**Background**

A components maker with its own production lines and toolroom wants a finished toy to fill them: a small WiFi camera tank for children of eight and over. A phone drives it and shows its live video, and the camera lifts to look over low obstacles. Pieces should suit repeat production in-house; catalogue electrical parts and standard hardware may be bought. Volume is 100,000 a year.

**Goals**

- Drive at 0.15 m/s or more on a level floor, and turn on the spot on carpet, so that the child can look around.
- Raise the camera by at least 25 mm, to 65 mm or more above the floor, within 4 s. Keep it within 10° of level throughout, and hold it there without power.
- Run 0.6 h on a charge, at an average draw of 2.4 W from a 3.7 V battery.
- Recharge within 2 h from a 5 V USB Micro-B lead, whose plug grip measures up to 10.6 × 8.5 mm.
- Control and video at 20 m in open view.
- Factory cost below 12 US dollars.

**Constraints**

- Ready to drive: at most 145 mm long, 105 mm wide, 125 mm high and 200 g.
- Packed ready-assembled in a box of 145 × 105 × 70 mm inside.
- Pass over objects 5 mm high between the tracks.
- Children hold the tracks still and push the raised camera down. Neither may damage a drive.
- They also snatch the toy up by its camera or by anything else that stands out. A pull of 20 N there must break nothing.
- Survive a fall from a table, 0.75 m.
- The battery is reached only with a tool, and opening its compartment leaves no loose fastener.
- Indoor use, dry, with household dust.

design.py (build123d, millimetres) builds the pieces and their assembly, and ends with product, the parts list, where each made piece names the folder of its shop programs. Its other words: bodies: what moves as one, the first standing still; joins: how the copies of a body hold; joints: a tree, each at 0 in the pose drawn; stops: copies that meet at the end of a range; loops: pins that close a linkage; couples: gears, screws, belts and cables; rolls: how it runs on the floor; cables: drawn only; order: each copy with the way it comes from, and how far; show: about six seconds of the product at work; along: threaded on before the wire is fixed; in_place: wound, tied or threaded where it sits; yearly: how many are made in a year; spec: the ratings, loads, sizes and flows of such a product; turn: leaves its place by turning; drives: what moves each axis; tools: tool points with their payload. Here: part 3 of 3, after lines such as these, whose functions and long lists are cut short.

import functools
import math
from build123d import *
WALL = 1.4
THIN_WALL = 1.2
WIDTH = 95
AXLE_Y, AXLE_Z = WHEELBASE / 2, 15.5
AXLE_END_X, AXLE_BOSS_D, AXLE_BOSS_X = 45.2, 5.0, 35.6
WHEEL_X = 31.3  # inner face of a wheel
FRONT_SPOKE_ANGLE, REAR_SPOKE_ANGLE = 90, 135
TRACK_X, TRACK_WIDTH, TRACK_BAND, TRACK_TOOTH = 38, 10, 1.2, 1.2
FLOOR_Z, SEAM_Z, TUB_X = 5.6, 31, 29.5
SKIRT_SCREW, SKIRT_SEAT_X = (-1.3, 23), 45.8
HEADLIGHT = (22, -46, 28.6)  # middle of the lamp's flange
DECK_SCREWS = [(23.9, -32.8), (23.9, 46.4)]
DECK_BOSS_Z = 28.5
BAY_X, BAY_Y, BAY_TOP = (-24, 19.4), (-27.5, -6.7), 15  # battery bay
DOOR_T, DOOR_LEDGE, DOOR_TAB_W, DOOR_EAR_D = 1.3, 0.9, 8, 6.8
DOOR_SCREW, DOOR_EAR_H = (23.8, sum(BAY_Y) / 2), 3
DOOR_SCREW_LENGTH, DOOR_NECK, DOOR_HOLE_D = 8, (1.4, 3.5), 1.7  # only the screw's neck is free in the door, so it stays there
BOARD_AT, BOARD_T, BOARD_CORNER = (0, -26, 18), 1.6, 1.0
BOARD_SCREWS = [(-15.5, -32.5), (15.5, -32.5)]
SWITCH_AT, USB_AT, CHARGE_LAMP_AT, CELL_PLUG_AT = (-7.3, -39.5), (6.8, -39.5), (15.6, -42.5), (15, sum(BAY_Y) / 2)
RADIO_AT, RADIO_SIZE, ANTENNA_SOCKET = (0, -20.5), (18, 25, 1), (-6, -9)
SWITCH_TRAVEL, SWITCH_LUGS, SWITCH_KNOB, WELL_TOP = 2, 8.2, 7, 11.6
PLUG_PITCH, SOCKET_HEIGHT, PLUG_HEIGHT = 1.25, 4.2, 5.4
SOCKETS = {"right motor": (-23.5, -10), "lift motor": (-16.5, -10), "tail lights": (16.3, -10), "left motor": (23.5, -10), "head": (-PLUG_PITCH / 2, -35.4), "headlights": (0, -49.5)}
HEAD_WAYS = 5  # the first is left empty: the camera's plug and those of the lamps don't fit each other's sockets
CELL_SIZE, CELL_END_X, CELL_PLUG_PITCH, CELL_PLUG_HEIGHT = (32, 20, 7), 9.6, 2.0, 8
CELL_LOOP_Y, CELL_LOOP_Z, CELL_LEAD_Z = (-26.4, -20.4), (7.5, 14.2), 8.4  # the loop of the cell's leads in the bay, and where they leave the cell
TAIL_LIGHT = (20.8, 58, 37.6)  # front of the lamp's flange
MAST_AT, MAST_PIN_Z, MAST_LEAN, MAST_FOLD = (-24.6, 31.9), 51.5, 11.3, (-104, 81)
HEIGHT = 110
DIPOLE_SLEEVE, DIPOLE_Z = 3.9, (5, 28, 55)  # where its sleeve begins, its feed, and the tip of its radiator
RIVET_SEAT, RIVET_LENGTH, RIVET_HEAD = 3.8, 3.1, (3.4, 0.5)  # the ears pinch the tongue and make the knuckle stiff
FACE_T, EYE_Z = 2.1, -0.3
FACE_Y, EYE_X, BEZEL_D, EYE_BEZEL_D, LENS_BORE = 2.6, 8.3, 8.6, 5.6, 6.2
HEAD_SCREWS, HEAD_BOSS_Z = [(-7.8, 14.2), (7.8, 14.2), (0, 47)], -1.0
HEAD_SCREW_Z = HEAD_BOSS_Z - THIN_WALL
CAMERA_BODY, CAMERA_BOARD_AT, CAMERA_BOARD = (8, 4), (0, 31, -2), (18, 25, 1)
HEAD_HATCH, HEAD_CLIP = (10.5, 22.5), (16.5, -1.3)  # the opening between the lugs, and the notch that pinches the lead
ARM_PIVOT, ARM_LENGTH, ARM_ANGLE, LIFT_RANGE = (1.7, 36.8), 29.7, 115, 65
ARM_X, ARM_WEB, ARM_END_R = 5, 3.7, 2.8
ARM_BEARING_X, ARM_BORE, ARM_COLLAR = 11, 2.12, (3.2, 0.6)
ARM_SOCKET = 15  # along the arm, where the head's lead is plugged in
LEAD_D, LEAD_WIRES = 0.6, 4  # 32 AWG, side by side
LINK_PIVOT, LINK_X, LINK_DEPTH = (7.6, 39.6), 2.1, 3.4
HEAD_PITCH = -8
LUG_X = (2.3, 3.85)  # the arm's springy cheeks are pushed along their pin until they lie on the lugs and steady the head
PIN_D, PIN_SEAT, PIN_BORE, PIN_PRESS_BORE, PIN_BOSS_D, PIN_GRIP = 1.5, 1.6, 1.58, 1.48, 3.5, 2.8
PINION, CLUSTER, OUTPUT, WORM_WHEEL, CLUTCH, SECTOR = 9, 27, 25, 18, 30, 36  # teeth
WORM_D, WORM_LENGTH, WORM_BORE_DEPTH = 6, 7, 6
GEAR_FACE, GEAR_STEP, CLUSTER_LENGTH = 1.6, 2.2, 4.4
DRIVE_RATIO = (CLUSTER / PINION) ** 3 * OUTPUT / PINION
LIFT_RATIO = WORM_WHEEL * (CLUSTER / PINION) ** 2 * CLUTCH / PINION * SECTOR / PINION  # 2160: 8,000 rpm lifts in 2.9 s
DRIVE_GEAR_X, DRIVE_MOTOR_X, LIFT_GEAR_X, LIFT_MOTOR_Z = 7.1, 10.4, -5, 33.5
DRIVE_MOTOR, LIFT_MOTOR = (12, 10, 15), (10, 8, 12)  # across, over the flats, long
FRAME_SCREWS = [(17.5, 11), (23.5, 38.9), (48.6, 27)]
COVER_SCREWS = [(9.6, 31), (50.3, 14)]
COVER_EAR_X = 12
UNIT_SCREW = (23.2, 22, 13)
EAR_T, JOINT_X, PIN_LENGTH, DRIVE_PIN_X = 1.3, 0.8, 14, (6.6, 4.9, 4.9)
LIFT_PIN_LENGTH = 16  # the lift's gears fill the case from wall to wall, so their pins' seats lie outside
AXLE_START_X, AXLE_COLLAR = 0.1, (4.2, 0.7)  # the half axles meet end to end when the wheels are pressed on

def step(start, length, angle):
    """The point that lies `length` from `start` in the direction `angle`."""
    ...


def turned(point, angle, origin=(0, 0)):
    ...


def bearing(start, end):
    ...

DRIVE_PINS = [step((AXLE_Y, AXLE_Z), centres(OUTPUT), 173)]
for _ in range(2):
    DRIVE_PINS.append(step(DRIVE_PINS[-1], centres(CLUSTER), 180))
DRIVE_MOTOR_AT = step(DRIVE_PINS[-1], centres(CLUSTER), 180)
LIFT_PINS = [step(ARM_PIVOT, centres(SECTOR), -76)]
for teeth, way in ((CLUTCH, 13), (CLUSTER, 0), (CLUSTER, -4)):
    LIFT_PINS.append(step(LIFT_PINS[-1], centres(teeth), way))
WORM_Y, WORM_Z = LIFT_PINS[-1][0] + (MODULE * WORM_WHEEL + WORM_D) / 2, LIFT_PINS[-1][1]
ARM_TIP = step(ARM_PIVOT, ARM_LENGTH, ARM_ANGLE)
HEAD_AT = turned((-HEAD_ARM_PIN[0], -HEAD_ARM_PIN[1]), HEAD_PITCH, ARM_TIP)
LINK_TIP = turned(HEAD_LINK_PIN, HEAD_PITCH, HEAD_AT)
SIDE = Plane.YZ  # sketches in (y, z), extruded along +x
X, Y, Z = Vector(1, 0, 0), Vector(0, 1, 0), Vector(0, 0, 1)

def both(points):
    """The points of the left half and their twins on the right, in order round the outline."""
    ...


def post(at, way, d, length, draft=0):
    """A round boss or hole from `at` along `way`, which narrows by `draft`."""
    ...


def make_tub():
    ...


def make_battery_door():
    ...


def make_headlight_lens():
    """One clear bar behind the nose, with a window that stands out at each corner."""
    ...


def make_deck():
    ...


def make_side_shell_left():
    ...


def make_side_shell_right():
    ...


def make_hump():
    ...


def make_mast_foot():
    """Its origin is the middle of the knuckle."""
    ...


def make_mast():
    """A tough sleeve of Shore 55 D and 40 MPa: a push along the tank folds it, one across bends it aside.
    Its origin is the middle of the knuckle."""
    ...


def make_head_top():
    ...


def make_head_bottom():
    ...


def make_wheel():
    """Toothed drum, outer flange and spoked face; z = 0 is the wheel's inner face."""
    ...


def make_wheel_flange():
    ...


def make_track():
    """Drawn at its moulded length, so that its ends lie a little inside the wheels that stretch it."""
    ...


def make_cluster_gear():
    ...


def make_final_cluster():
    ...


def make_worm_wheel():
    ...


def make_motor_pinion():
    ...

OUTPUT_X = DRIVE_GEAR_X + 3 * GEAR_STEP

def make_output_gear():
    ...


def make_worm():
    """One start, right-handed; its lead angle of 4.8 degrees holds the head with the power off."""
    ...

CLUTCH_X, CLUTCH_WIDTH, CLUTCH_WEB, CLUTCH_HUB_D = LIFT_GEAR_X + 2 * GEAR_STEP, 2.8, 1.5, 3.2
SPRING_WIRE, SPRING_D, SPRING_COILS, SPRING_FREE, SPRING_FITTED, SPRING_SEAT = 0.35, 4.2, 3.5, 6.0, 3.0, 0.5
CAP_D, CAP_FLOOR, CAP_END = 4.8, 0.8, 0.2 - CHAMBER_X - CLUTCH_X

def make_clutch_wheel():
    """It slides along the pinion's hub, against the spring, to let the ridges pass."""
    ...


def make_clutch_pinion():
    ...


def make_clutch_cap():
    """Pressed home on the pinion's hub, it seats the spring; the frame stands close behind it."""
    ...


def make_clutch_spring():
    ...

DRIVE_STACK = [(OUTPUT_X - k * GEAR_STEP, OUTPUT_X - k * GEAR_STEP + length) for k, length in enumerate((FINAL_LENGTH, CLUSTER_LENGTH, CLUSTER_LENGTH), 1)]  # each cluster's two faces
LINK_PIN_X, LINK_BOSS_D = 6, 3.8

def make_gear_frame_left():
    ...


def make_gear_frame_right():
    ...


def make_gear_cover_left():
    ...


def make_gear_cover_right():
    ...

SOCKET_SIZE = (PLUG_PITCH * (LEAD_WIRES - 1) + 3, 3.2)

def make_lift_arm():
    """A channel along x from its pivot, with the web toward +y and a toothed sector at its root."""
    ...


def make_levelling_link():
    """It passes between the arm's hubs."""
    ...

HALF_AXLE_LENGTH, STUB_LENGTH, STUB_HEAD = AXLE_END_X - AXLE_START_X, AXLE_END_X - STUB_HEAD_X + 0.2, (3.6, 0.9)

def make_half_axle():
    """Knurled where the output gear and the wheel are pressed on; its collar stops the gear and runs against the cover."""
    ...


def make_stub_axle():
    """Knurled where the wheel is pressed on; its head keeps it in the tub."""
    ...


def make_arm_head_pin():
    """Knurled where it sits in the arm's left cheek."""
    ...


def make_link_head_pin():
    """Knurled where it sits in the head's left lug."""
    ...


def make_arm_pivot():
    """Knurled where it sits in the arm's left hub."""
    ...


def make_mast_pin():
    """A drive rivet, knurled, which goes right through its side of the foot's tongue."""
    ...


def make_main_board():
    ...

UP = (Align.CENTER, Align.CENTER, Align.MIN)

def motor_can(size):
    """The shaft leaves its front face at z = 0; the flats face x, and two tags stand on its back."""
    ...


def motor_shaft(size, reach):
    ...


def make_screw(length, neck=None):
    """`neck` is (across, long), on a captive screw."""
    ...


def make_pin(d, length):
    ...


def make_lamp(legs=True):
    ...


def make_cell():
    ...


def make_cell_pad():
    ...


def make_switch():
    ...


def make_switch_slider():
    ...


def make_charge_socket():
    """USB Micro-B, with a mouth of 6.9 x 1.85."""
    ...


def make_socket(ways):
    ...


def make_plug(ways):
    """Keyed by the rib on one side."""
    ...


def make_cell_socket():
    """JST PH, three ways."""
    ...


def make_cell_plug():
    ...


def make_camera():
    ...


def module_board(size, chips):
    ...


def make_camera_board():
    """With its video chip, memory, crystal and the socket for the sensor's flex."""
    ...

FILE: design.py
def make_radio_module():
    """With its radio chip, memory, crystal and a U.FL socket. It is soldered flat on the main board, whose copper spreads its heat."""
    with BuildPart() as module:
        add(module_board(RADIO_SIZE, (((0, 0), (7, 7, 0.9)), ((-4, 8.5), (5, 4, 1.4)), ((4.5, 8), (3.2, 2.5, 0.8)))))
        with Locations((*ANTENNA_SOCKET, RADIO_SIZE[2])):
            Cylinder(1, 1.25, align=UP)
    return module.part


def make_antenna_plug():
    """U.FL; its lead leaves toward -x."""
    with BuildPart() as plug:
        add([post((0, 0, 0.3), Z, 2.7, 1.8), post((0, 0, 1.4), -X, 1.4, 3)])
        add(post((0, 0, 0), Z, 1.97, 1.25), mode=Mode.SUBTRACT)
    return plug.part


def make_dipole():
    """A brass sleeve on the lead's braid, and beyond it the bared core: each is a quarter wave at 2.44 GHz inside the mast's plastic."""
    start, feed, tip = DIPOLE_Z
    with BuildPart() as dipole:
        add(post((0, 0, start), Z, DIPOLE_SLEEVE, feed - start))
        chamfer(dipole.edges().sort_by(Axis.Z)[-1], 0.5)
        add(post((0, 0, start), Z, DIPOLE_SLEEVE - 0.5, feed - start - 1), mode=Mode.SUBTRACT)
        add([post((0, 0, start), Z, 1.13, feed - start), post((0, 0, feed), Z, 0.7, tip - feed)])
    return dipole.part


# ---------------------------------------------------------------- assembly

def on(at, x, angle=0, side=1):
    """A piece whose z runs across the tank, through (y, z): from x outward on the left, or mirrored on the right."""
    return SIDE.location * Pos(*at, side * x) * Rot(0, 0, angle) * Rot(0 if side > 0 else 180, 0, 0)


def facing(at, way):
    return Plane(origin=at, x_dir=Y if abs(Vector(way).X) > 0.9 else X, z_dir=way).location


def train(at, angle, teeth, pins, wheels):
    """The angles at which each pinion meshes with the wheel before it."""
    angles = []
    for pin, wheel in zip(pins, wheels):
        way = bearing(at, pin)
        angle = way + 180 - (180 - (way - angle) * teeth) / PINION
        at, teeth = pin, wheel
        angles.append(angle)
    return angles


SIDES = (1, -1)
SIDE_NAMES = ("left", "right")
HEAD = Pos(0, *HEAD_AT) * Rot(HEAD_PITCH, 0, 0)
MAST = Pos(*MAST_AT, MAST_PIN_Z) * Rot(MAST_LEAN, 0, 0)
ARM = on(ARM_PIVOT, 0, ARM_ANGLE)
BOARD_TOP = BOARD_AT[2] + BOARD_T
DRIVE_ANGLES = train((AXLE_Y, AXLE_Z), 0, OUTPUT, DRIVE_PINS + [DRIVE_MOTOR_AT], [CLUSTER] * 4)
LIFT_ANGLES = train(ARM_PIVOT, ARM_ANGLE, SECTOR, LIFT_PINS, [CLUTCH, CLUSTER, CLUSTER, WORM_WHEEL])
WORM_ANGLE = -90 - WORM_WHEEL * LIFT_ANGLES[-1]
CELL_AT = (CELL_END_X - CELL_SIZE[0] / 2, DOOR_SCREW[1], FLOOR_Z + DOOR_T)
TWO_WAY = [Pos(*SOCKETS[name], BOARD_TOP) for name in ("left motor", "right motor", "lift motor")]
CELL_PLUG = Pos(*CELL_PLUG_AT, BOARD_AT[2]) * Rot(180, 0, 0)
FOUR_WAY = [Pos(*SOCKETS[name], BOARD_TOP) for name in ("headlights", "tail lights")]
HEAD_PLUG = Pos(*SOCKETS["head"], BOARD_TOP)
ARM_PLUG = ARM * Plane(origin=(ARM_SOCKET, ARM_WEB - THIN_WALL - SOCKET_SIZE[1] / 2, 0), x_dir=Z, z_dir=X).location
RADIO = Pos(*RADIO_AT, BOARD_TOP)
ANTENNA_PLUG = RADIO * Pos(*ANTENNA_SOCKET, RADIO_SIZE[2])
CLUTCH_PLACE = on(LIFT_PINS[0], CLUTCH_X, LIFT_ANGLES[0])
LIFT_SHAFT = LIFT_MOTOR_Z - (WORM_Z + WORM_LENGTH / 2 - WORM_BORE_DEPTH)

if __name__ == "__main__":
    wheel, flange, track, cluster_gear, lamp = make_wheel(), make_wheel_flange(), make_track(), make_cluster_gear(), make_lamp()
    screw, long_screw, gear_pin, drive_can = make_screw(6), make_screw(8), make_pin(PIN_D, PIN_LENGTH), motor_can(DRIVE_MOTOR)
    wheel_places = [on((y, AXLE_Z), WHEEL_X, angle, s) for y, angle in ((AXLE_Y, REAR_SPOKE_ANGLE), (-AXLE_Y, FRONT_SPOKE_ANGLE)) for s in SIDES]
    motor_places = [on(DRIVE_MOTOR_AT, DRIVE_MOTOR_X, 0, s) * Rot(180, 0, 0) for s in SIDES]
    lift_motor_place = Pos(0, WORM_Y, LIFT_MOTOR_Z) * Rot(180, 0, 0)
    assembly = Compound(children=[
        Pos() * make_tub(),  # Tub-1
        Pos() * make_deck(),  # Deck-1
        Pos() * make_battery_door(),  # Battery door-1
        Pos() * make_headlight_lens(),  # Headlight lens-1
        Pos() * make_side_shell_left(),  # Side shell left-1
        Pos() * make_side_shell_right(),  # Side shell right-1
        Pos() * make_hump(),  # Hump-1
        Pos(*MAST_AT, MAST_PIN_Z) * make_mast_foot(),  # Mast foot-1
        MAST * make_mast(),  # Mast-1
        MAST * make_dipole(),  # Dipole-1
        *[facing((MAST_AT[0] + s * RIVET_SEAT, MAST_AT[1], MAST_PIN_Z), X * -s) * make_mast_pin() for s in SIDES],  # Mast pin
        HEAD * make_head_top(),  # Head top-1
        HEAD * make_head_bottom(),  # Head bottom-1
        HEAD * make_camera(),  # Camera-1
        HEAD * Pos(*CAMERA_BOARD_AT) * make_camera_board(),  # Camera board-1
        *[HEAD * facing((s * EYE_X, FACE_Y + FACE_T + 1, EYE_Z), -Y) * lamp for s in SIDES],  # Indicator lamp
        *[HEAD * facing((*at, HEAD_SCREW_Z), -Z) * screw for at in HEAD_SCREWS],  # Head screw
        ARM * make_lift_arm(),  # Lift arm-1
        on(LINK_PIVOT, 0, bearing(LINK_PIVOT, LINK_TIP)) * make_levelling_link(),  # Levelling link-1
        on(ARM_PIVOT, -ARM_BEARING_X) * make_arm_pivot(),  # Arm pivot-1
        on(LINK_PIVOT, -LINK_PIN_X) * make_pin(PIN_D, 2 * LINK_PIN_X),  # Link pivot-1
        on(ARM_TIP, -ARM_X, 0, -1) * make_arm_head_pin(),  # Arm head pin-1
        on(LINK_TIP, -LUG_X[1], 0, -1) * make_link_head_pin(),  # Link head pin-1
        *[place * wheel for place in wheel_places],  # Wheel
        *[place * flange for place in wheel_places],  # Wheel flange
        *[on((0, AXLE_Z), s * TRACK_X) * track for s in SIDES],  # Track
        *[on((AXLE_Y, AXLE_Z), AXLE_START_X, 0, s) * make_half_axle() for s in SIDES],  # Half axle
        *[on((-AXLE_Y, AXLE_Z), AXLE_END_X - STUB_LENGTH, 0, s) * make_stub_axle() for s in SIDES],  # Stub axle
        Pos() * make_gear_frame_left(),  # Gear frame left-1
        Pos() * make_gear_frame_right(),  # Gear frame right-1
        Pos() * make_gear_cover_left(),  # Gear cover left-1
        Pos() * make_gear_cover_right(),  # Gear cover right-1
        *[on((AXLE_Y, AXLE_Z), OUTPUT_X, 0, s) * make_output_gear() for s in SIDES],  # Output gear
        *[on(DRIVE_PINS[0], DRIVE_STACK[0][0], DRIVE_ANGLES[0], s) * make_final_cluster() for s in SIDES],  # Final cluster
        *[on(DRIVE_PINS[k], DRIVE_STACK[k][0], DRIVE_ANGLES[k], s) * cluster_gear for s in SIDES for k in (1, 2)],  # Cluster gear
        *[on(LIFT_PINS[k], CLUTCH_X - k * GEAR_STEP, LIFT_ANGLES[k]) * cluster_gear for k in (1, 2)],  # Cluster gear
        *[on(at, x, 0, s) * gear_pin for s in SIDES for at, x in zip(DRIVE_PINS, DRIVE_PIN_X)],  # Gear pin

        *[on(at, -LIFT_PIN_LENGTH / 2) * make_pin(PIN_D, LIFT_PIN_LENGTH) for at in LIFT_PINS],  # Lift pin
        *[place * drive_can for place in motor_places],  # Drive motor
        *[place * Rot(0, 0, -s * DRIVE_ANGLES[-1]) * motor_shaft(DRIVE_MOTOR, DRIVE_MOTOR_X - DRIVE_GEAR_X + 0.2) for s, place in zip(SIDES, motor_places)],  # Drive motor shaft
        *[on(DRIVE_MOTOR_AT, DRIVE_GEAR_X - 0.2, DRIVE_ANGLES[-1], s) * make_motor_pinion() for s in SIDES],  # Motor pinion
        CLUTCH_PLACE * make_clutch_wheel(),  # Clutch wheel-1
        CLUTCH_PLACE * make_clutch_pinion(),  # Clutch pinion-1
        CLUTCH_PLACE * Pos(0, 0, SPRING_SEAT - SPRING_FITTED) * make_clutch_spring(),  # Clutch spring-1
        CLUTCH_PLACE * Pos(0, 0, CAP_END) * make_clutch_cap(),  # Clutch cap-1
        on(LIFT_PINS[-1], -GEAR_FACE / 2, LIFT_ANGLES[-1], -1) * make_worm_wheel(),  # Worm wheel-1
        Pos(0, WORM_Y, WORM_Z) * Rot(0, 0, WORM_ANGLE) * make_worm(),  # Worm-1
        lift_motor_place * motor_can(LIFT_MOTOR),  # Lift motor-1
        lift_motor_place * Rot(0, 0, -WORM_ANGLE) * motor_shaft(LIFT_MOTOR, LIFT_SHAFT),  # Lift motor shaft-1
        *[facing((JOINT_X + THIN_WALL, *at), X) * screw for at in FRAME_SCREWS],  # Case screw
        *[facing((s * (COVER_EAR_X + EAR_T), *at), X * s) * screw for s in SIDES for at in COVER_SCREWS],  # Case screw
        *[Pos(s * UNIT_SCREW[0], UNIT_SCREW[1], UNIT_SCREW[2] + EAR_T) * screw for s in SIDES],  # Case screw
        *[Pos(*at, BOARD_TOP) * screw for at in BOARD_SCREWS],  # Board screw
        *[facing((*at, DECK_BOSS_Z - WALL), -Z) * long_screw for at in both(DECK_SCREWS)],  # Deck screw
        *[facing((s * SKIRT_SEAT_X, *SKIRT_SCREW), X * s) * screw for s in SIDES],  # Shell screw
        facing((*DOOR_SCREW, FLOOR_Z + 1.9), -Z) * make_screw(DOOR_SCREW_LENGTH, DOOR_NECK),  # Door screw-1
        *[facing((s * HEADLIGHT[0], HEADLIGHT[1] + 0.9, HEADLIGHT[2]), -Y) * lamp for s in SIDES],  # Headlight
        *[facing((s * TAIL_LIGHT[0], TAIL_LIGHT[1] - 1, TAIL_LIGHT[2]), Y) * Rot(0, 0, 90) * lamp for s in SIDES],  # Tail light
        Pos(*BOARD_AT) * make_main_board(),  # Main board-1
        RADIO * make_radio_module(),  # Radio module-1
        ANTENNA_PLUG * make_antenna_plug(),  # Antenna plug-1
        facing((*CHARGE_LAMP_AT, BOARD_AT[2]), -Z) * make_lamp(legs=False),  # Charge lamp-1
        facing((*SWITCH_AT, BOARD_AT[2]), -Z) * make_switch(),  # Power switch-1
        facing((SWITCH_AT[0] - SWITCH_TRAVEL / 2, SWITCH_AT[1], BOARD_AT[2] - 2.05), -Z) * make_switch_slider(),  # Switch slider-1
        facing((*USB_AT, BOARD_AT[2]), -Z) * make_charge_socket(),  # Charge socket-1
        *[place * make_socket(2) for place in TWO_WAY],  # Two-way socket
        *[place * make_plug(2) for place in TWO_WAY],  # Two-way plug
        *[place * make_socket(4) for place in FOUR_WAY],  # Four-way socket
        *[place * make_plug(4) for place in [*FOUR_WAY, ARM_PLUG]],  # Four-way plug
        HEAD_PLUG * make_socket(HEAD_WAYS),  # Five-way socket-1
        HEAD_PLUG * make_plug(HEAD_WAYS),  # Five-way plug-1
        ARM_PLUG * make_socket(4),  # Arm socket-1
        CELL_PLUG * make_cell_socket(),  # Cell socket-1
        CELL_PLUG * make_cell_plug(),  # Cell plug-1
        Pos(*CELL_AT) * make_cell(),  # Cell-1
        Pos(*CELL_AT) * Pos(0, 0, CELL_SIZE[2]) * make_cell_pad(),  # Cell pad-1
    ])


def copies(name, *numbers):
    return [f"{name}-{n}" for n in numbers]


def made(material, finish, *names):
    return {name: {"folder": name.lower().replace(" ", "_"), "material": material, "finish": finish} for name in names}


def hinge(name, at, x=0, parent="hull", **more):
    return {"name": name, "type": "hinge", "on": parent, "moves": name, "at": [x, *at], "axis": [1, 0, 0], **more}


def mesh(follower, driver, ratio, *between):
    return {"follows": follower, "drive": driver, "ratio": ratio, "between": list(between)}


def put(names, way=None, travel=30):
    return {"put": [names] if isinstance(names, str) else names, **({"from": list(way), "travel": travel} if way else {})}


def group(name, *steps):
    return {"group": name, "steps": list(steps)}


def cable(d, colour, *points):
    """A wire through (x, y, z) on the hull, or through (body, point), or (body, point, its way there)."""
    places = [p if isinstance(p[0], str) else ("hull", p) for p in points]
    spots = [Vector(p[1]) for p in places]
    ways = [((spots[k] - spots[max(k - 1, 0)]).normalized() if k else Vector()) + ((spots[k + 1] - spots[k]).normalized() if k + 1 < len(spots) else Vector()) for k in range(len(spots))]
    return {"d": d, "finish": f"{colour} plastic", "through": [[p[0], list(spot), list((p[2] if p[2:] else w).normalized())] for p, spot, w in zip(places, spots, ways)]}


def laid(radius, *corners):
    """A way in the hull along straight runs, with a bend of `radius` at each corner."""
    spots = [Vector(c) for c in corners]
    ways = [(b - a).normalized() for a, b in zip(spots, spots[1:])]
    points = [("hull", spots[0], ways[0])]
    for corner, before, after in zip(spots[1:], ways, ways[1:]):
        reach = radius * math.tan(math.radians(before.get_angle(after)) / 2)
        points += [("hull", corner - before * reach, before), ("hull", corner + after * reach, after)]
    return points + [("hull", spots[-1], ways[-1])]


def carried(body, place, point, way=None):
    spot = (place * Pos(*point)).position
    return (body, spot, (place * Pos(Vector(point) + Vector(way))).position - spot) if way else (body, spot)


def in_head(*point, way=None):
    return carried("head", HEAD, point, way)


def from_plug(name, way, ways):
    """Where the wire in that way leaves a plug, and the corner above it."""
    x, y = SOCKETS[name][0] + (way - (ways - 1) / 2) * PLUG_PITCH, SOCKETS[name][1]
    return (x, y, BOARD_TOP + PLUG_HEIGHT), (x, y, BOARD_TOP + PLUG_HEIGHT + 3.5)


def head_lead():
    """Board to arm: 48 mm, which hang free between the plug and the arm's socket; as the arm comes down
    they curl into a loop of 5 mm radius over the radio module, ahead of the clutch's guard.
    Arm to head: pinched in the head's notch, and free behind the head's pin, where they turn on a radius of 2.5 mm or more."""
    wires, pad = [], CAMERA_BOARD_AT[2] + CAMERA_BOARD[2] + LEAD_D / 2
    for k, colour in enumerate(("white", "red") * 2):
        way, x = (k - 1.5) * PLUG_PITCH, (k - 1.5) * LEAD_D
        plug, corner = from_plug("head", k + 1, HEAD_WAYS)
        wires.append(cable(LEAD_D, colour, *laid(3, plug, corner, (x, -27, corner[2] - 1)), carried("lift", ARM_PLUG, (x, -0.6, -3.5), (0, 0.35, 1)), carried("lift", ARM_PLUG, (way, 0, 0), (0, 0, 1))))
        wires.append(cable(LEAD_D, colour, carried("lift", ARM_PLUG, (way, 0, PLUG_HEIGHT), (0, 0, 1)), in_head(x, 12.9, -6, way=(0, -0.1, 1)), in_head(x, 12.8, -3.8, way=(0, 0, 1)),
                           in_head(x, HEAD_CLIP[0] - 0.8, HEAD_CLIP[1] + LEAD_D / 2, way=(0, 1, 0.05)), in_head(x * 1.5, 20, pad, way=(0, 1, 0))))
    return wires


def harness():
    """The tail lights' leads and the antenna's lie in a loop over a gear cover, outside the closed gear cases. They are 115 to 155 mm long,
    which leaves 15 or more to spare while the deck is held 55 mm above the tub to plug them in."""
    wires, (motor_y, motor_z), pair_colours = head_lead(), DRIVE_MOTOR_AT, ("red", "black")
    for s, side in zip(SIDES, SIDE_NAMES):
        for k, colour in enumerate(pair_colours):
            outer = k if s > 0 else 1 - k
            tag, (plug, corner) = (DRIVE_MOTOR[0] - 3.6) / 2 * (2 * outer - 1), from_plug(side + " motor", k, 2)
            y = motor_y if outer else motor_y + 1.6
            wires.append(cable(0.8, colour, *laid(2.5, plug, corner, (s * (24.5 + 1.5 * outer), -3, 29), (s * 27.3, y, 29 + outer), (s * 27.3, y, motor_z + tag + 3.5), (s * 27.1, motor_y, motor_z + tag))))
            # Lamps
            way, lead = (2 + k if s > 0 else 1 - k), s * (2.5 * k - 1.25)
            (x, y, z), (plug, corner) = HEADLIGHT, from_plug("headlights", way, 4)
            wires.append(cable(0.7, colour, *laid(2.1, plug, corner, (s * (14 - k), -39.5 + k, 30), (s * (x - 4), -37.9 + k, z + 1), (s * x + lead, -38.3 + 0.4 * k, z + k), (s * x + lead, y + 4.9, z))))
            (x, y, z), (plug, corner), n = TAIL_LIGHT, from_plug("tail lights", way, 4), 0.75 * way
            loop = [(16.5 + n, 2, 27.6), (16.5 + n, 37 - n, 27.6), (27 - n, 37 - n, 27.6), (27 - n, 16, 27.6), (26 - n, 16, 33.6), (18.6 - n, 40, 34.5)]
            tail = [(s * x, y - 8.5, z + 2.5 * k - 1.25)] if s > 0 else [(15, 48.4 + n, 36.6), (-17.5, 48.4 + n, 36.2), (s * x, 48.4 + n, z + 2.5 * k - 1.25)]
            wires.append(cable(0.7, colour, *laid(2.4, plug, corner, *loop, *tail, (s * x, y - 5, z + 2.5 * k - 1.25))))
    for k, colour in enumerate(pair_colours):
        top, tag = LIFT_MOTOR_Z + LIFT_MOTOR[2] + 1.5, (LIFT_MOTOR[0] - 3.6) / 2
        rise = [(-1.4 * k - 1, WORM_Y - 6.9, 43.3), (-1.4 * k - 0.4, WORM_Y - 5.7, 44.8), (-1.4 * k, WORM_Y - 4.9, top - 0.6)]
        over = rise + ([(-1.3, WORM_Y - 2, top + 1.4), (-0.3, WORM_Y + 1.8, top + 1.4), (0, WORM_Y + tag, top)] if k else [(0, WORM_Y - tag, top - 0.2)])
        wires.append(cable(0.7, colour, *from_plug("lift motor", 1 - k, 2), (-13.5 - k, -4, 33), (-12.2 - k, 1.5, 35.2), (-11.8 - k, 8, 37.2), (-9.5 - k, 16, 38.5), (-7.5 - k / 2, 23, 43.4), (-3.5 - k, 29, 43.4), *over))
    # Cell: minus, thermistor and plus. They reach the cell outside its bay while the plug is in, and are tucked in a loop ahead of the plug
    (front, back), (low, high) = CELL_LOOP_Y, CELL_LOOP_Z
    for k, colour in enumerate(("black", "white", "red")):
        x, y, end = CELL_PLUG_AT[0] + (k - 1) * CELL_PLUG_PITCH, CELL_PLUG_AT[1], -12 + 0.9 * k
        between = x + CELL_PLUG_PITCH / 2
        loop = [(x, y, low), (x, front, low), (x, front, high), (between, back, high), (between, back, CELL_LEAD_Z), (between, end, CELL_LEAD_Z)]
        wires.append(cable(0.8, colour, *laid(2.4, (x, y, BOARD_AT[2] - CELL_PLUG_HEIGHT), *loop, (CELL_END_X, end, CELL_LEAD_Z))))
    # Antenna
    start, (x, y) = (ANTENNA_PLUG * Pos(-3, 0, 1.4)).position, MAST_AT
    loop = laid(3.5, start, (-14, start.Y, start.Z), (-20, -20, 25), (-20, -4, 28), (-17, 8, 27.4), (-17, 37, 27.4), (x - 0.5, 37, 27.4), (x - 0.5, 18, 27.4), (x, 18, 35), (x, y, 35), (x, y, MAST_PIN_Z - 4))
    wires.append(cable(1.13, "grey", *loop, carried("antenna", MAST, (0, 0, DIPOLE_Z[0]), (0, 0, 1))))
    # In the head: the indicator lamps, and the sensor's flex
    board_y, board_top = CAMERA_BOARD_AT[1], CAMERA_BOARD_AT[2] + CAMERA_BOARD[2]
    for s in SIDES:
        for k, colour in enumerate(pair_colours):
            x = s * (EYE_X + 1.25 - 2.5 * k)
            wires.append(cable(0.6, colour, in_head(x, FACE_Y + FACE_T + 5, EYE_Z), in_head(s * (11 - 1.8 * k), 11, 0.2 + k), in_head(s * 11.6, 14.2, 0.2 + k), in_head(s * (10.6 - 0.8 * k), 18, 0.4 + k), in_head(s * (8.2 - 1.5 * k), 20.5, board_top + 0.2)))
    wires.append(cable(0.3, "orange", in_head(0, FACE_Y + FACE_T + CAMERA_BODY[1], 3), in_head(0, 14, 3.4), in_head(0, 20, 1.8), in_head(0, board_y - 7.75, board_top + 0.9)))
    return wires


BLACK, ORANGE = "#1c1c1e plastic", "#f4560f plastic"
SCREW = {"bought": "TAPPING 2x6"}
DRIVE_MOTOR_NAME = "N20 brushed DC motor 3.7 V 1 W, 10,000 rpm, 1 mm D-shaft"
LIFT_MOTOR_NAME = "M10 brushed DC motor 3.7 V 0.4 W, 8,000 rpm, 1 mm D-shaft"
SWITCH_NAME = f"slide switch SS-12D07, SPDT, {SWITCH_KNOB} mm knob, 50 V 0.3 A"
WAYS = {"Two": 2, "Four": 4, "Five": HEAD_WAYS}
BOARD_PLUGS = [(word, n) for word, places in zip(WAYS, (TWO_WAY, FOUR_WAY, [HEAD_PLUG])) for n in range(1, len(places) + 1)]
BODIES = {"hull": ["Tub-1"], "lift": ["Lift arm-1", "Arm pivot-1", "Arm head pin-1", "Arm socket-1", "Four-way plug-3"], "link": ["Levelling link-1"],
          "head": ["Head top-1", "Head bottom-1", "Camera-1", "Camera board-1", "Link head pin-1", *copies("Indicator lamp", 1, 2), *copies("Head screw", 1, 2, 3)],
          "clutch": ["Clutch wheel-1", "Clutch pinion-1", "Clutch spring-1", "Clutch cap-1"],
          "lift gear 2": ["Cluster gear-5"], "lift gear 1": ["Cluster gear-6"], "worm wheel": ["Worm wheel-1"],
          "lift rotor": ["Lift motor shaft-1", "Worm-1"], "antenna": ["Mast-1", "Dipole-1"], "power": ["Switch slider-1"]}
JOINTS = [hinge("lift", ARM_PIVOT, range=[0, LIFT_RANGE]), hinge("head", ARM_TIP, parent="lift"), hinge("link", LINK_PIVOT),
          *[hinge(name, at) for name, at in zip(("clutch", "lift gear 2", "lift gear 1", "worm wheel"), LIFT_PINS)],
          {**hinge("lift rotor", (WORM_Y, WORM_Z)), "axis": [0, 0, 1]},
          hinge("antenna", (MAST_AT[1], MAST_PIN_Z), MAST_AT[0], range=list(MAST_FOLD), holds_by=["Mast-1", "Mast pin-1"]),
          {"name": "power", "type": "slide", "on": "hull", "moves": "power", "at": [*SWITCH_AT, BOARD_AT[2] - 3], "axis": [1, 0, 0], "range": [0, SWITCH_TRAVEL], "holds_by": ["Switch slider-1", "Power switch-1"]}]
COUPLES = [mesh("clutch", "lift", -SECTOR / PINION, "Clutch pinion-1", "Lift arm-1"), mesh("lift gear 2", "clutch", -CLUTCH / PINION, "Cluster gear-5", "Clutch wheel-1"),
           mesh("lift gear 1", "lift gear 2", -CLUSTER / PINION, "Cluster gear-6", "Cluster gear-5"), mesh("worm wheel", "lift gear 1", -CLUSTER / PINION, "Worm wheel-1", "Cluster gear-6"),
           mesh("lift rotor", "worm wheel", -WORM_WHEEL, "Worm-1", "Worm wheel-1")]
JOINS = [["Worm-1", "Lift motor shaft-1", "press"], ["Arm pivot-1", "Lift arm-1", "press"], ["Arm head pin-1", "Lift arm-1", "press"],
         ["Link head pin-1", "Head bottom-1", "press"], ["Camera-1", "Head bottom-1", "glue"], ["Camera board-1", "Head bottom-1", "glue"], ["Hump-1", "Deck-1", "glue"],
         ["Mast foot-1", "Deck-1", "glue"], ["Cell pad-1", "Cell-1", "glue"], ["Power switch-1", "Main board-1", "solder"], ["Charge socket-1", "Main board-1", "solder"],
         ["Cell socket-1", "Main board-1", "solder"], ["Cell plug-1", "Cell socket-1", "press"], ["Radio module-1", "Main board-1", "solder"], ["Charge lamp-1", "Main board-1", "solder"],
         ["Antenna plug-1", "Radio module-1", "press"], ["Dipole-1", "Mast-1", "press"], ["Arm socket-1", "Lift arm-1", "press"], ["Four-way plug-3", "Arm socket-1", "press"],
         ["Clutch cap-1", "Clutch pinion-1", "press"], *[[pin, "Gear frame right-1", "press"] for pin in [*copies("Lift pin", 1, 2, 3, 4), "Link pivot-1"]]]
for word, n in BOARD_PLUGS:
    JOINS += [[f"{word}-way socket-{n}", "Main board-1", "solder"], [f"{word}-way plug-{n}", f"{word}-way socket-{n}", "press"]]
GEAR_STEPS, AXLE_GROUPS = [], []
for n, (s, side) in enumerate(zip(SIDES, SIDE_NAMES), 1):
    gears, pins = [f"Final cluster-{n}", *copies("Cluster gear", 2 * n - 1, 2 * n)], copies("Gear pin", 3 * n - 2, 3 * n - 1, 3 * n)
    names = [f"{side} drive", f"{side} gear 3", f"{side} gear 2", f"{side} gear 1", f"{side} rotor"]
    BODIES |= {names[0]: [f"Wheel-{n}", f"Wheel flange-{n}", f"Half axle-{n}", f"Output gear-{n}"], f"{side} idler": [f"Wheel-{n + 2}", f"Wheel flange-{n + 2}", f"Stub axle-{n}"],
               **{name: [copy] for name, copy in zip(names[1:], gears)}, names[-1]: [f"Drive motor shaft-{n}", f"Motor pinion-{n}"]}
    JOINTS += [hinge(names[0], (AXLE_Y, AXLE_Z), s * TRACK_X), hinge(f"{side} idler", (-AXLE_Y, AXLE_Z), s * TRACK_X),
               *[hinge(name, at, s * COVER_EAR_X) for name, at in zip(names[1:], DRIVE_PINS + [DRIVE_MOTOR_AT])]]
    chain = [f"Output gear-{n}", *gears, f"Motor pinion-{n}"]
    COUPLES += [mesh(names[k + 1], names[k], -(CLUSTER if k else OUTPUT) / PINION, chain[k + 1], chain[k]) for k in range(4)]
    COUPLES.append({"follows": f"{side} idler", "drive": names[0], "between": [f"Wheel-{n + 2}", f"Wheel-{n}"], "belt": f"Track-{n}"})
    JOINS += [[f"Motor pinion-{n}", f"Drive motor shaft-{n}", "press"], [f"Output gear-{n}", f"Half axle-{n}", "press"], [f"Wheel-{n}", f"Half axle-{n}", "press"],
              [f"Wheel-{n + 2}", f"Stub axle-{n}", "press"], *[[f"Wheel flange-{k}", f"Wheel-{k}", "glue"] for k in (n, n + 2)], [f"Mast pin-{n}", "Mast foot-1", "press"],
              [f"Headlight-{n}", "Tub-1", "glue"], [f"Tail light-{n}", "Deck-1", "glue"], [f"Indicator lamp-{n}", "Head bottom-1", "glue"], *[[pin, f"Gear frame {side}-1", "press"] for pin in pins]]
    AXLE_GROUPS += [group(f"{side} motor", put([f"Drive motor-{n}", f"Drive motor shaft-{n}"]), put(f"Motor pinion-{n}", X * -s, 8)),
                    group(f"{side} axle", put(f"Half axle-{n}"), put(f"Output gear-{n}", X * -s, 22)),
                    *[group(f"wheel {k}", put(f"Wheel-{k}"), put(f"Wheel flange-{k}", X * -s, 8)) for k in (n, n + 2)]]
    GEAR_STEPS += [put(pins, X * s), *[put(copy, X * s) for copy in reversed(gears)], put(f"@{side} axle", X * s), put(f"@{side} motor", X * s),
                   put(f"Gear cover {side}-1", X * s, 45), put(copies("Case screw", 2 * n + 2, 2 * n + 3), X * s)]
ARM_BACK, UP_THE_ARM = (0, *step((0, 0), 1, ARM_ANGLE - 90)), (0, *step((0, 0), 1, ARM_ANGLE))

product = {
    "name": "WiFi camera spy tank",
    "yearly": 100000,
    "pieces": {
        **made("ABS", BLACK, "Tub", "Deck", "Battery door", "Mast foot", "Head bottom", "Levelling link", "Wheel", "Wheel flange",
               "Gear frame left", "Gear frame right", "Gear cover left", "Gear cover right"),
        **made("ABS", ORANGE, "Side shell left", "Side shell right", "Hump", "Head top"),
        **made("acetal (POM)", BLACK, "Lift arm"),
        **made("TPU", BLACK, "Mast"),
        **made("PS", "clear", "Headlight lens"),
        **made("rubber NR", "black rubber", "Track"),
        **made("acetal (POM)", "white plastic", "Motor pinion", "Cluster gear", "Final cluster", "Output gear", "Worm", "Worm wheel", "Clutch pinion", "Clutch cap"),
        **made("PA6", "white plastic", "Clutch wheel"),
        **made("spring steel", "steel", "Clutch spring"),
        **made("cold-heading steel C10C", "nickel", "Half axle", "Stub axle", "Arm pivot", "Arm head pin", "Link head pin", "Mast pin"),
        **made("FR4", "green", "Main board"),
        "Drive motor": {"bought": DRIVE_MOTOR_NAME, "finish": "zinc steel", "grams": 4.8},
        "Drive motor shaft": {"bought": DRIVE_MOTOR_NAME, "finish": "steel", "material": "steel", "grams": 0.1},
        "Lift motor": {"bought": LIFT_MOTOR_NAME, "finish": "zinc steel", "grams": 3},
        "Lift motor shaft": {"bought": LIFT_MOTOR_NAME, "finish": "steel", "material": "steel", "grams": 0.1},
        "Cell": {"bought": "lithium-polymer cell 702030, 3.7 V 380 mAh 10 C, with protection circuit and 10 k thermistor, three 40 mm leads", "finish": "aluminium", "grams": 10.5},
        "Cell pad": {"bought": "self-adhesive soft polyurethane foam pad 20 x 10 x 1.5", "material": "foam", "finish": "black foam", "grams": 0.1},
        "Camera": {"bought": "0.3 megapixel camera sensor with lens, on a flex", "finish": "black plastic", "grams": 0.8},
        "Camera board": {"bought": "USB video board 25 x 18 for the sensor, 3.3 V 0.2 W, with two lamp outputs and a 45 mm lead", "material": "FR4", "finish": "dark green plastic", "grams": 1.6},
        "Radio module": {"bought": "2.4 GHz WiFi video module 25 x 18, 3.3 V 0.8 W, castellated, with ground pad and U.FL socket", "material": "FR4", "finish": "dark green plastic", "grams": 2.2},
        "Dipole": {"bought": "2.4 GHz sleeve dipole 3.9 x 50, on a 1.13 mm coaxial lead", "material": "brass C260", "finish": "brass", "grams": 0.7},
        "Antenna plug": {"bought": "U.FL plug for a 1.13 mm coaxial lead", "material": "phosphor bronze", "finish": "gold", "grams": 0.05},
        "Arm socket": {"bought": "PicoBlade 1.25 mm 4-way wire-to-wire socket, 1 A", "material": "PA6", "finish": "white plastic", "grams": 0.1},
        "Charge lamp": {"bought": "red LED 3 mm, 2 V 5 mA, legs clipped", "finish": "red plastic", "grams": 0.1},
        "Power switch": {"bought": SWITCH_NAME, "finish": "zinc steel", "grams": 0.5},
        "Switch slider": {"bought": SWITCH_NAME, "finish": "black plastic", "grams": 0.1},
        "Charge socket": {"bought": "USB Micro-B socket, vertical, 5 V 1.8 A", "finish": "nickel", "grams": 0.4},
        **{f"{word}-way {part}": {"bought": f"PicoBlade 1.25 mm {ways}-way {part}, 1 A", "material": "PA6", "finish": "white plastic", "grams": 0.1} for word, ways in WAYS.items() for part in ("socket", "plug")},
        **{f"Cell {part}": {"bought": f"JST PH 2 mm 3-way {part}, 2 A", "material": "PA6", "finish": "white plastic", "grams": 0.2} for part in ("socket", "plug")},
        "Headlight": {"bought": "LED 3", "finish": "clear"},
        "Indicator lamp": {"bought": "LED 3", "finish": "clear"},
        "Tail light": {"bought": "LED 3", "finish": "red plastic"},
        "Gear pin": {"bought": "ISO2338 1.5x14"},
        "Lift pin": {"bought": "ISO2338 1.5x16"},
        "Link pivot": {"bought": "through-hardened dowel pin ISO 8734 1.5x12", "material": "steel", "finish": "steel", "grams": 0.16},
        "Head screw": SCREW, "Case screw": SCREW, "Board screw": SCREW, "Shell screw": SCREW,
        "Door screw": {"bought": "captive pan-head tapping screw 2 x 8, necked to 1.4", "material": "steel", "finish": "zinc steel",
                       "threads": [{"male": True, "d": 2, "pitch": -0.8, "from": [0, 0, -DOOR_NECK[1]], "to": [0, 0, -DOOR_SCREW_LENGTH]}]},
        "Deck screw": {"bought": "TAPPING 2x8"},
    },
    "bodies": BODIES,
    "joins": JOINS,
    "joints": JOINTS,
    "stops": [{"joint": "lift", "at": 0, "between": ["Lift arm-1", "Gear frame left-1"]}, {"joint": "lift", "at": LIFT_RANGE, "between": ["Lift arm-1", "Deck-1"]},
              {"joint": "antenna", "at": MAST_FOLD[0], "between": ["Mast-1", "Deck-1"]}, {"joint": "antenna", "at": MAST_FOLD[1], "between": ["Mast-1", "Mast foot-1"]}],
    "loops": [{"between": ["link", "head"], "at": [0, *LINK_TIP], "axis": [1, 0, 0]}],
    "couples": COUPLES,
    # Each drive motor gives 0.4 mN m running and 0.85 at its driver's limit of 0.43 A, through four stages of 90%.
    # The lift motor gives 0.1 mN m running, 50 at the arm; its clutch passes 36 of them, and the rating stays under that
    "drives": [*[{"joint": f"{side} drive", "by": [f"Drive motor-{n}", f"Drive motor shaft-{n}"], "rated": 0.02, "peak": 0.042, "speed": 10000 * 6 / DRIVE_RATIO} for n, side in enumerate(SIDE_NAMES, 1)],
               {"joint": "lift", "by": ["Lift motor-1", "Lift motor shaft-1"], "rated": 0.02, "peak": 0.036, "speed": 8000 * 6 / LIFT_RATIO}],
    "tools": [{"on": "Camera-1", "at": [0, *HEAD_AT], "payload_kg": 0}],
    # It runs on its tracks, which go round with these wheels
    "rolls": {"along": [0, -1, 0], "wheels": [[f"{side} {axle}", f"Wheel-{n + k}"] for n, side in enumerate(SIDE_NAMES, 1) for k, axle in ((0, "drive"), (2, "idler"))]},
    # Rails. VBAT: the cell, 3.7 V, 1.6 A at most, through two logic-level MOSFETs that the slide switch turns on; it feeds the two motor drivers and the four lamps of the hull.
    #   +3V3: a step-up converter, which never lets its output fall below 3.66 V, and a 0.6 A regulator, for the controller, radio module and camera board (0.33 A).
    #   VBUS: the USB socket, 5 V, through a charger set to 0.28 A, with a timer. It works only with the switch at off and the cell's thermistor between 3 and 44 C,
    #     and lights the charge lamp until the cell is full. The controller reads VBAT; when the cell is low it blinks that lamp and stops the motors.
    # Left and right motor: a bridge of a DRV8833 each, with dead time, which limits the current to 0.43 A (1 W in a stalled motor) and lets
    #   the motor coast when idle; a two-way plug and a red and black pair. No brakes, no encoders.
    # Lift motor: a third bridge, limited to 0.17 A, and a two-way plug. The controller reads its shunt, stops when the current rises
    #   at an end of the stroke, and backs off until the clutch is unloaded.
    # Radio module: on the main board, with a serial line to the controller; the dipole in the mast by a U.FL plug and a coaxial lead.
    # Camera board: +3V3, ground and USB to the radio module, by a five-way plug on the main board and a four-way one in the arm;
    #   it feeds the camera by its flex, and the two indicator lamps by a pair each from its own current-limited outputs.
    # Headlights and tail lights: half of the fourth bridge for each pair and a resistor for each lamp, by two four-way plugs.
    # Stop: the slide switch cuts VBAT. The controller's program, which also stops the motors 1 s after the last command, is left out
    "cables": harness(),
    "order": [
        *AXLE_GROUPS,
        group("lift motor", put(["Lift motor-1", "Lift motor shaft-1"]), put("Worm-1", -Z, 14)),
        group("clutch", put("Clutch pinion-1"), put("Clutch wheel-1", -X, 10), put("Clutch spring-1", -X, 8), put("Clutch cap-1", -X, 8)),  # its ramps are greased
        group("arm", put("Lift arm-1"), put("Arm socket-1", ARM_BACK, 10), put("Arm pivot-1", X, 20)),  # the socket's lead is laid through the arch
        group("gear unit", put("Gear frame right-1"), put(copies("Lift pin", 1, 2, 3, 4), X), put("Cluster gear-6", X), put("Cluster gear-5", X), put("Worm wheel-1", X),
              put("@clutch", X), put("@lift motor", X), put("@arm", X), put("Levelling link-1", (0, *step((0, 0), 1, ARM_ANGLE - 40)), 20), put("Link pivot-1", X), put("Gear frame left-1", X), put(copies("Case screw", 1, 2, 3), X), *GEAR_STEPS),
        group("board", put("Main board-1"), put("Radio module-1", Z, 8), put(["Power switch-1", "Switch slider-1"], -Z, 8), put(["Charge socket-1", "Cell socket-1", "Charge lamp-1"], -Z, 8),
              put([f"{word}-way socket-{n}" for word, n in BOARD_PLUGS], Z, 8)),
        group("whip", put("Mast-1"), put("Dipole-1", (0, *step((0, 0), 1, MAST_LEAN - 90)), 62)),
        group("antenna", put("Mast foot-1"), put("@whip", Z, 12), put("Mast pin-1", X, 6), put("Mast pin-2", -X, 6)),  # the lead is laid into the foot's slot
        group("deck", put("Deck-1"), {"put": copies("Tail light", 1, 2), "path": [[0, -4.5, 0], [0, 0, -25]]}, put("Hump-1", Z, 8), put("@antenna", Z, 8)),
        group("head", put("Head bottom-1"), {"put": ["Camera-1", *copies("Indicator lamp", 1, 2)], "path": [[0, *turned((4.6, 0), HEAD_PITCH)], [0, *turned((0, 14), HEAD_PITCH)]]},
              put("Camera board-1", (0, *turned((0, 1), HEAD_PITCH)), 12), put("Head top-1", (0, *turned((0, 1), HEAD_PITCH)), 14), put(copies("Head screw", 1, 2, 3), (0, *turned((0, -1), HEAD_PITCH)), 14)),
        group("cell", put("Cell-1"), put("Cell pad-1", Z, 5)),
        put("Tub-1"),
        {"put": ["Stub axle-1"], "path": [[-21, 0, 0], [0, 0, 25]]},
        {"put": ["Stub axle-2"], "path": [[21, 0, 0], [0, 0, 25]]},
        put("@wheel 3", X, 20), put("@wheel 4", -X, 20),  # while the tub is empty, against an anvil between the axles' heads
        put("Headlight lens-1", Z, 8), put(copies("Headlight", 1, 2), Z, 8),
        put("@board", Z), put(copies("Board screw", 1, 2), Z),
        put("@gear unit", Z), put(copies("Case screw", 8, 9), Z),
        # The deck is held 55 mm above the tub while its two plugs go in; their loops fold over the gear covers as it comes down
        put([*[f"{word}-way plug-{n}" for word, n in BOARD_PLUGS], "Antenna plug-1"], Z, 14),
        put("@deck", Z, 55), put(copies("Deck screw", 1, 2, 3, 4), -Z, 35),
        put("@wheel 1", X, 20), put("@wheel 2", -X, 20),  # pressed on against each other, through the two half axles
        {"put": copies("Track", 1, 2), "in_place": "wound"},  # endless, and stretched on over the outer flanges
        put("Side shell left-1", Z, 40), {"put": ["Side shell right-1"], "path": [[0, 0, 6], [-30, 0, 10]]}, put("Shell screw-1", X, 10), put("Shell screw-2", -X, 10),
        put("Four-way plug-3", UP_THE_ARM, 20),  # on the lead of the head, which is held above the arm
        put("@head", Z, 20), put(["Arm head pin-1", "Link head pin-1"], X, 30),
        put("Cell plug-1", -Z, 14), put("@cell", -Z, 14),
        {"put": ["Battery door-1"], "turn": {"at": [BAY_X[0] - 1, DOOR_SCREW[1], FLOOR_Z + WALL], "axis": [0, 1, 0], "angle": 18}, "path": [[1.5, 0, -0.7], [0, 0, -12]]},
        put("Door screw-1", -Z, 10),
    ],
    "show": [{"move": {"lift": LIFT_RANGE}, "seconds": 1.5}, {"light": True, "seconds": 0.3}, {"move": {"roll": 200}, "seconds": 1.5}, {"move": {"lift": 0}, "seconds": 1.5}, {"move": {"roll": 0}, "seconds": 1.5}],
    "spec": {"size": [WIDTH, 128, HEIGHT], "grams": 155, "volts": 3.7, "watts": 2.4, "run_hours": 0.6},
}
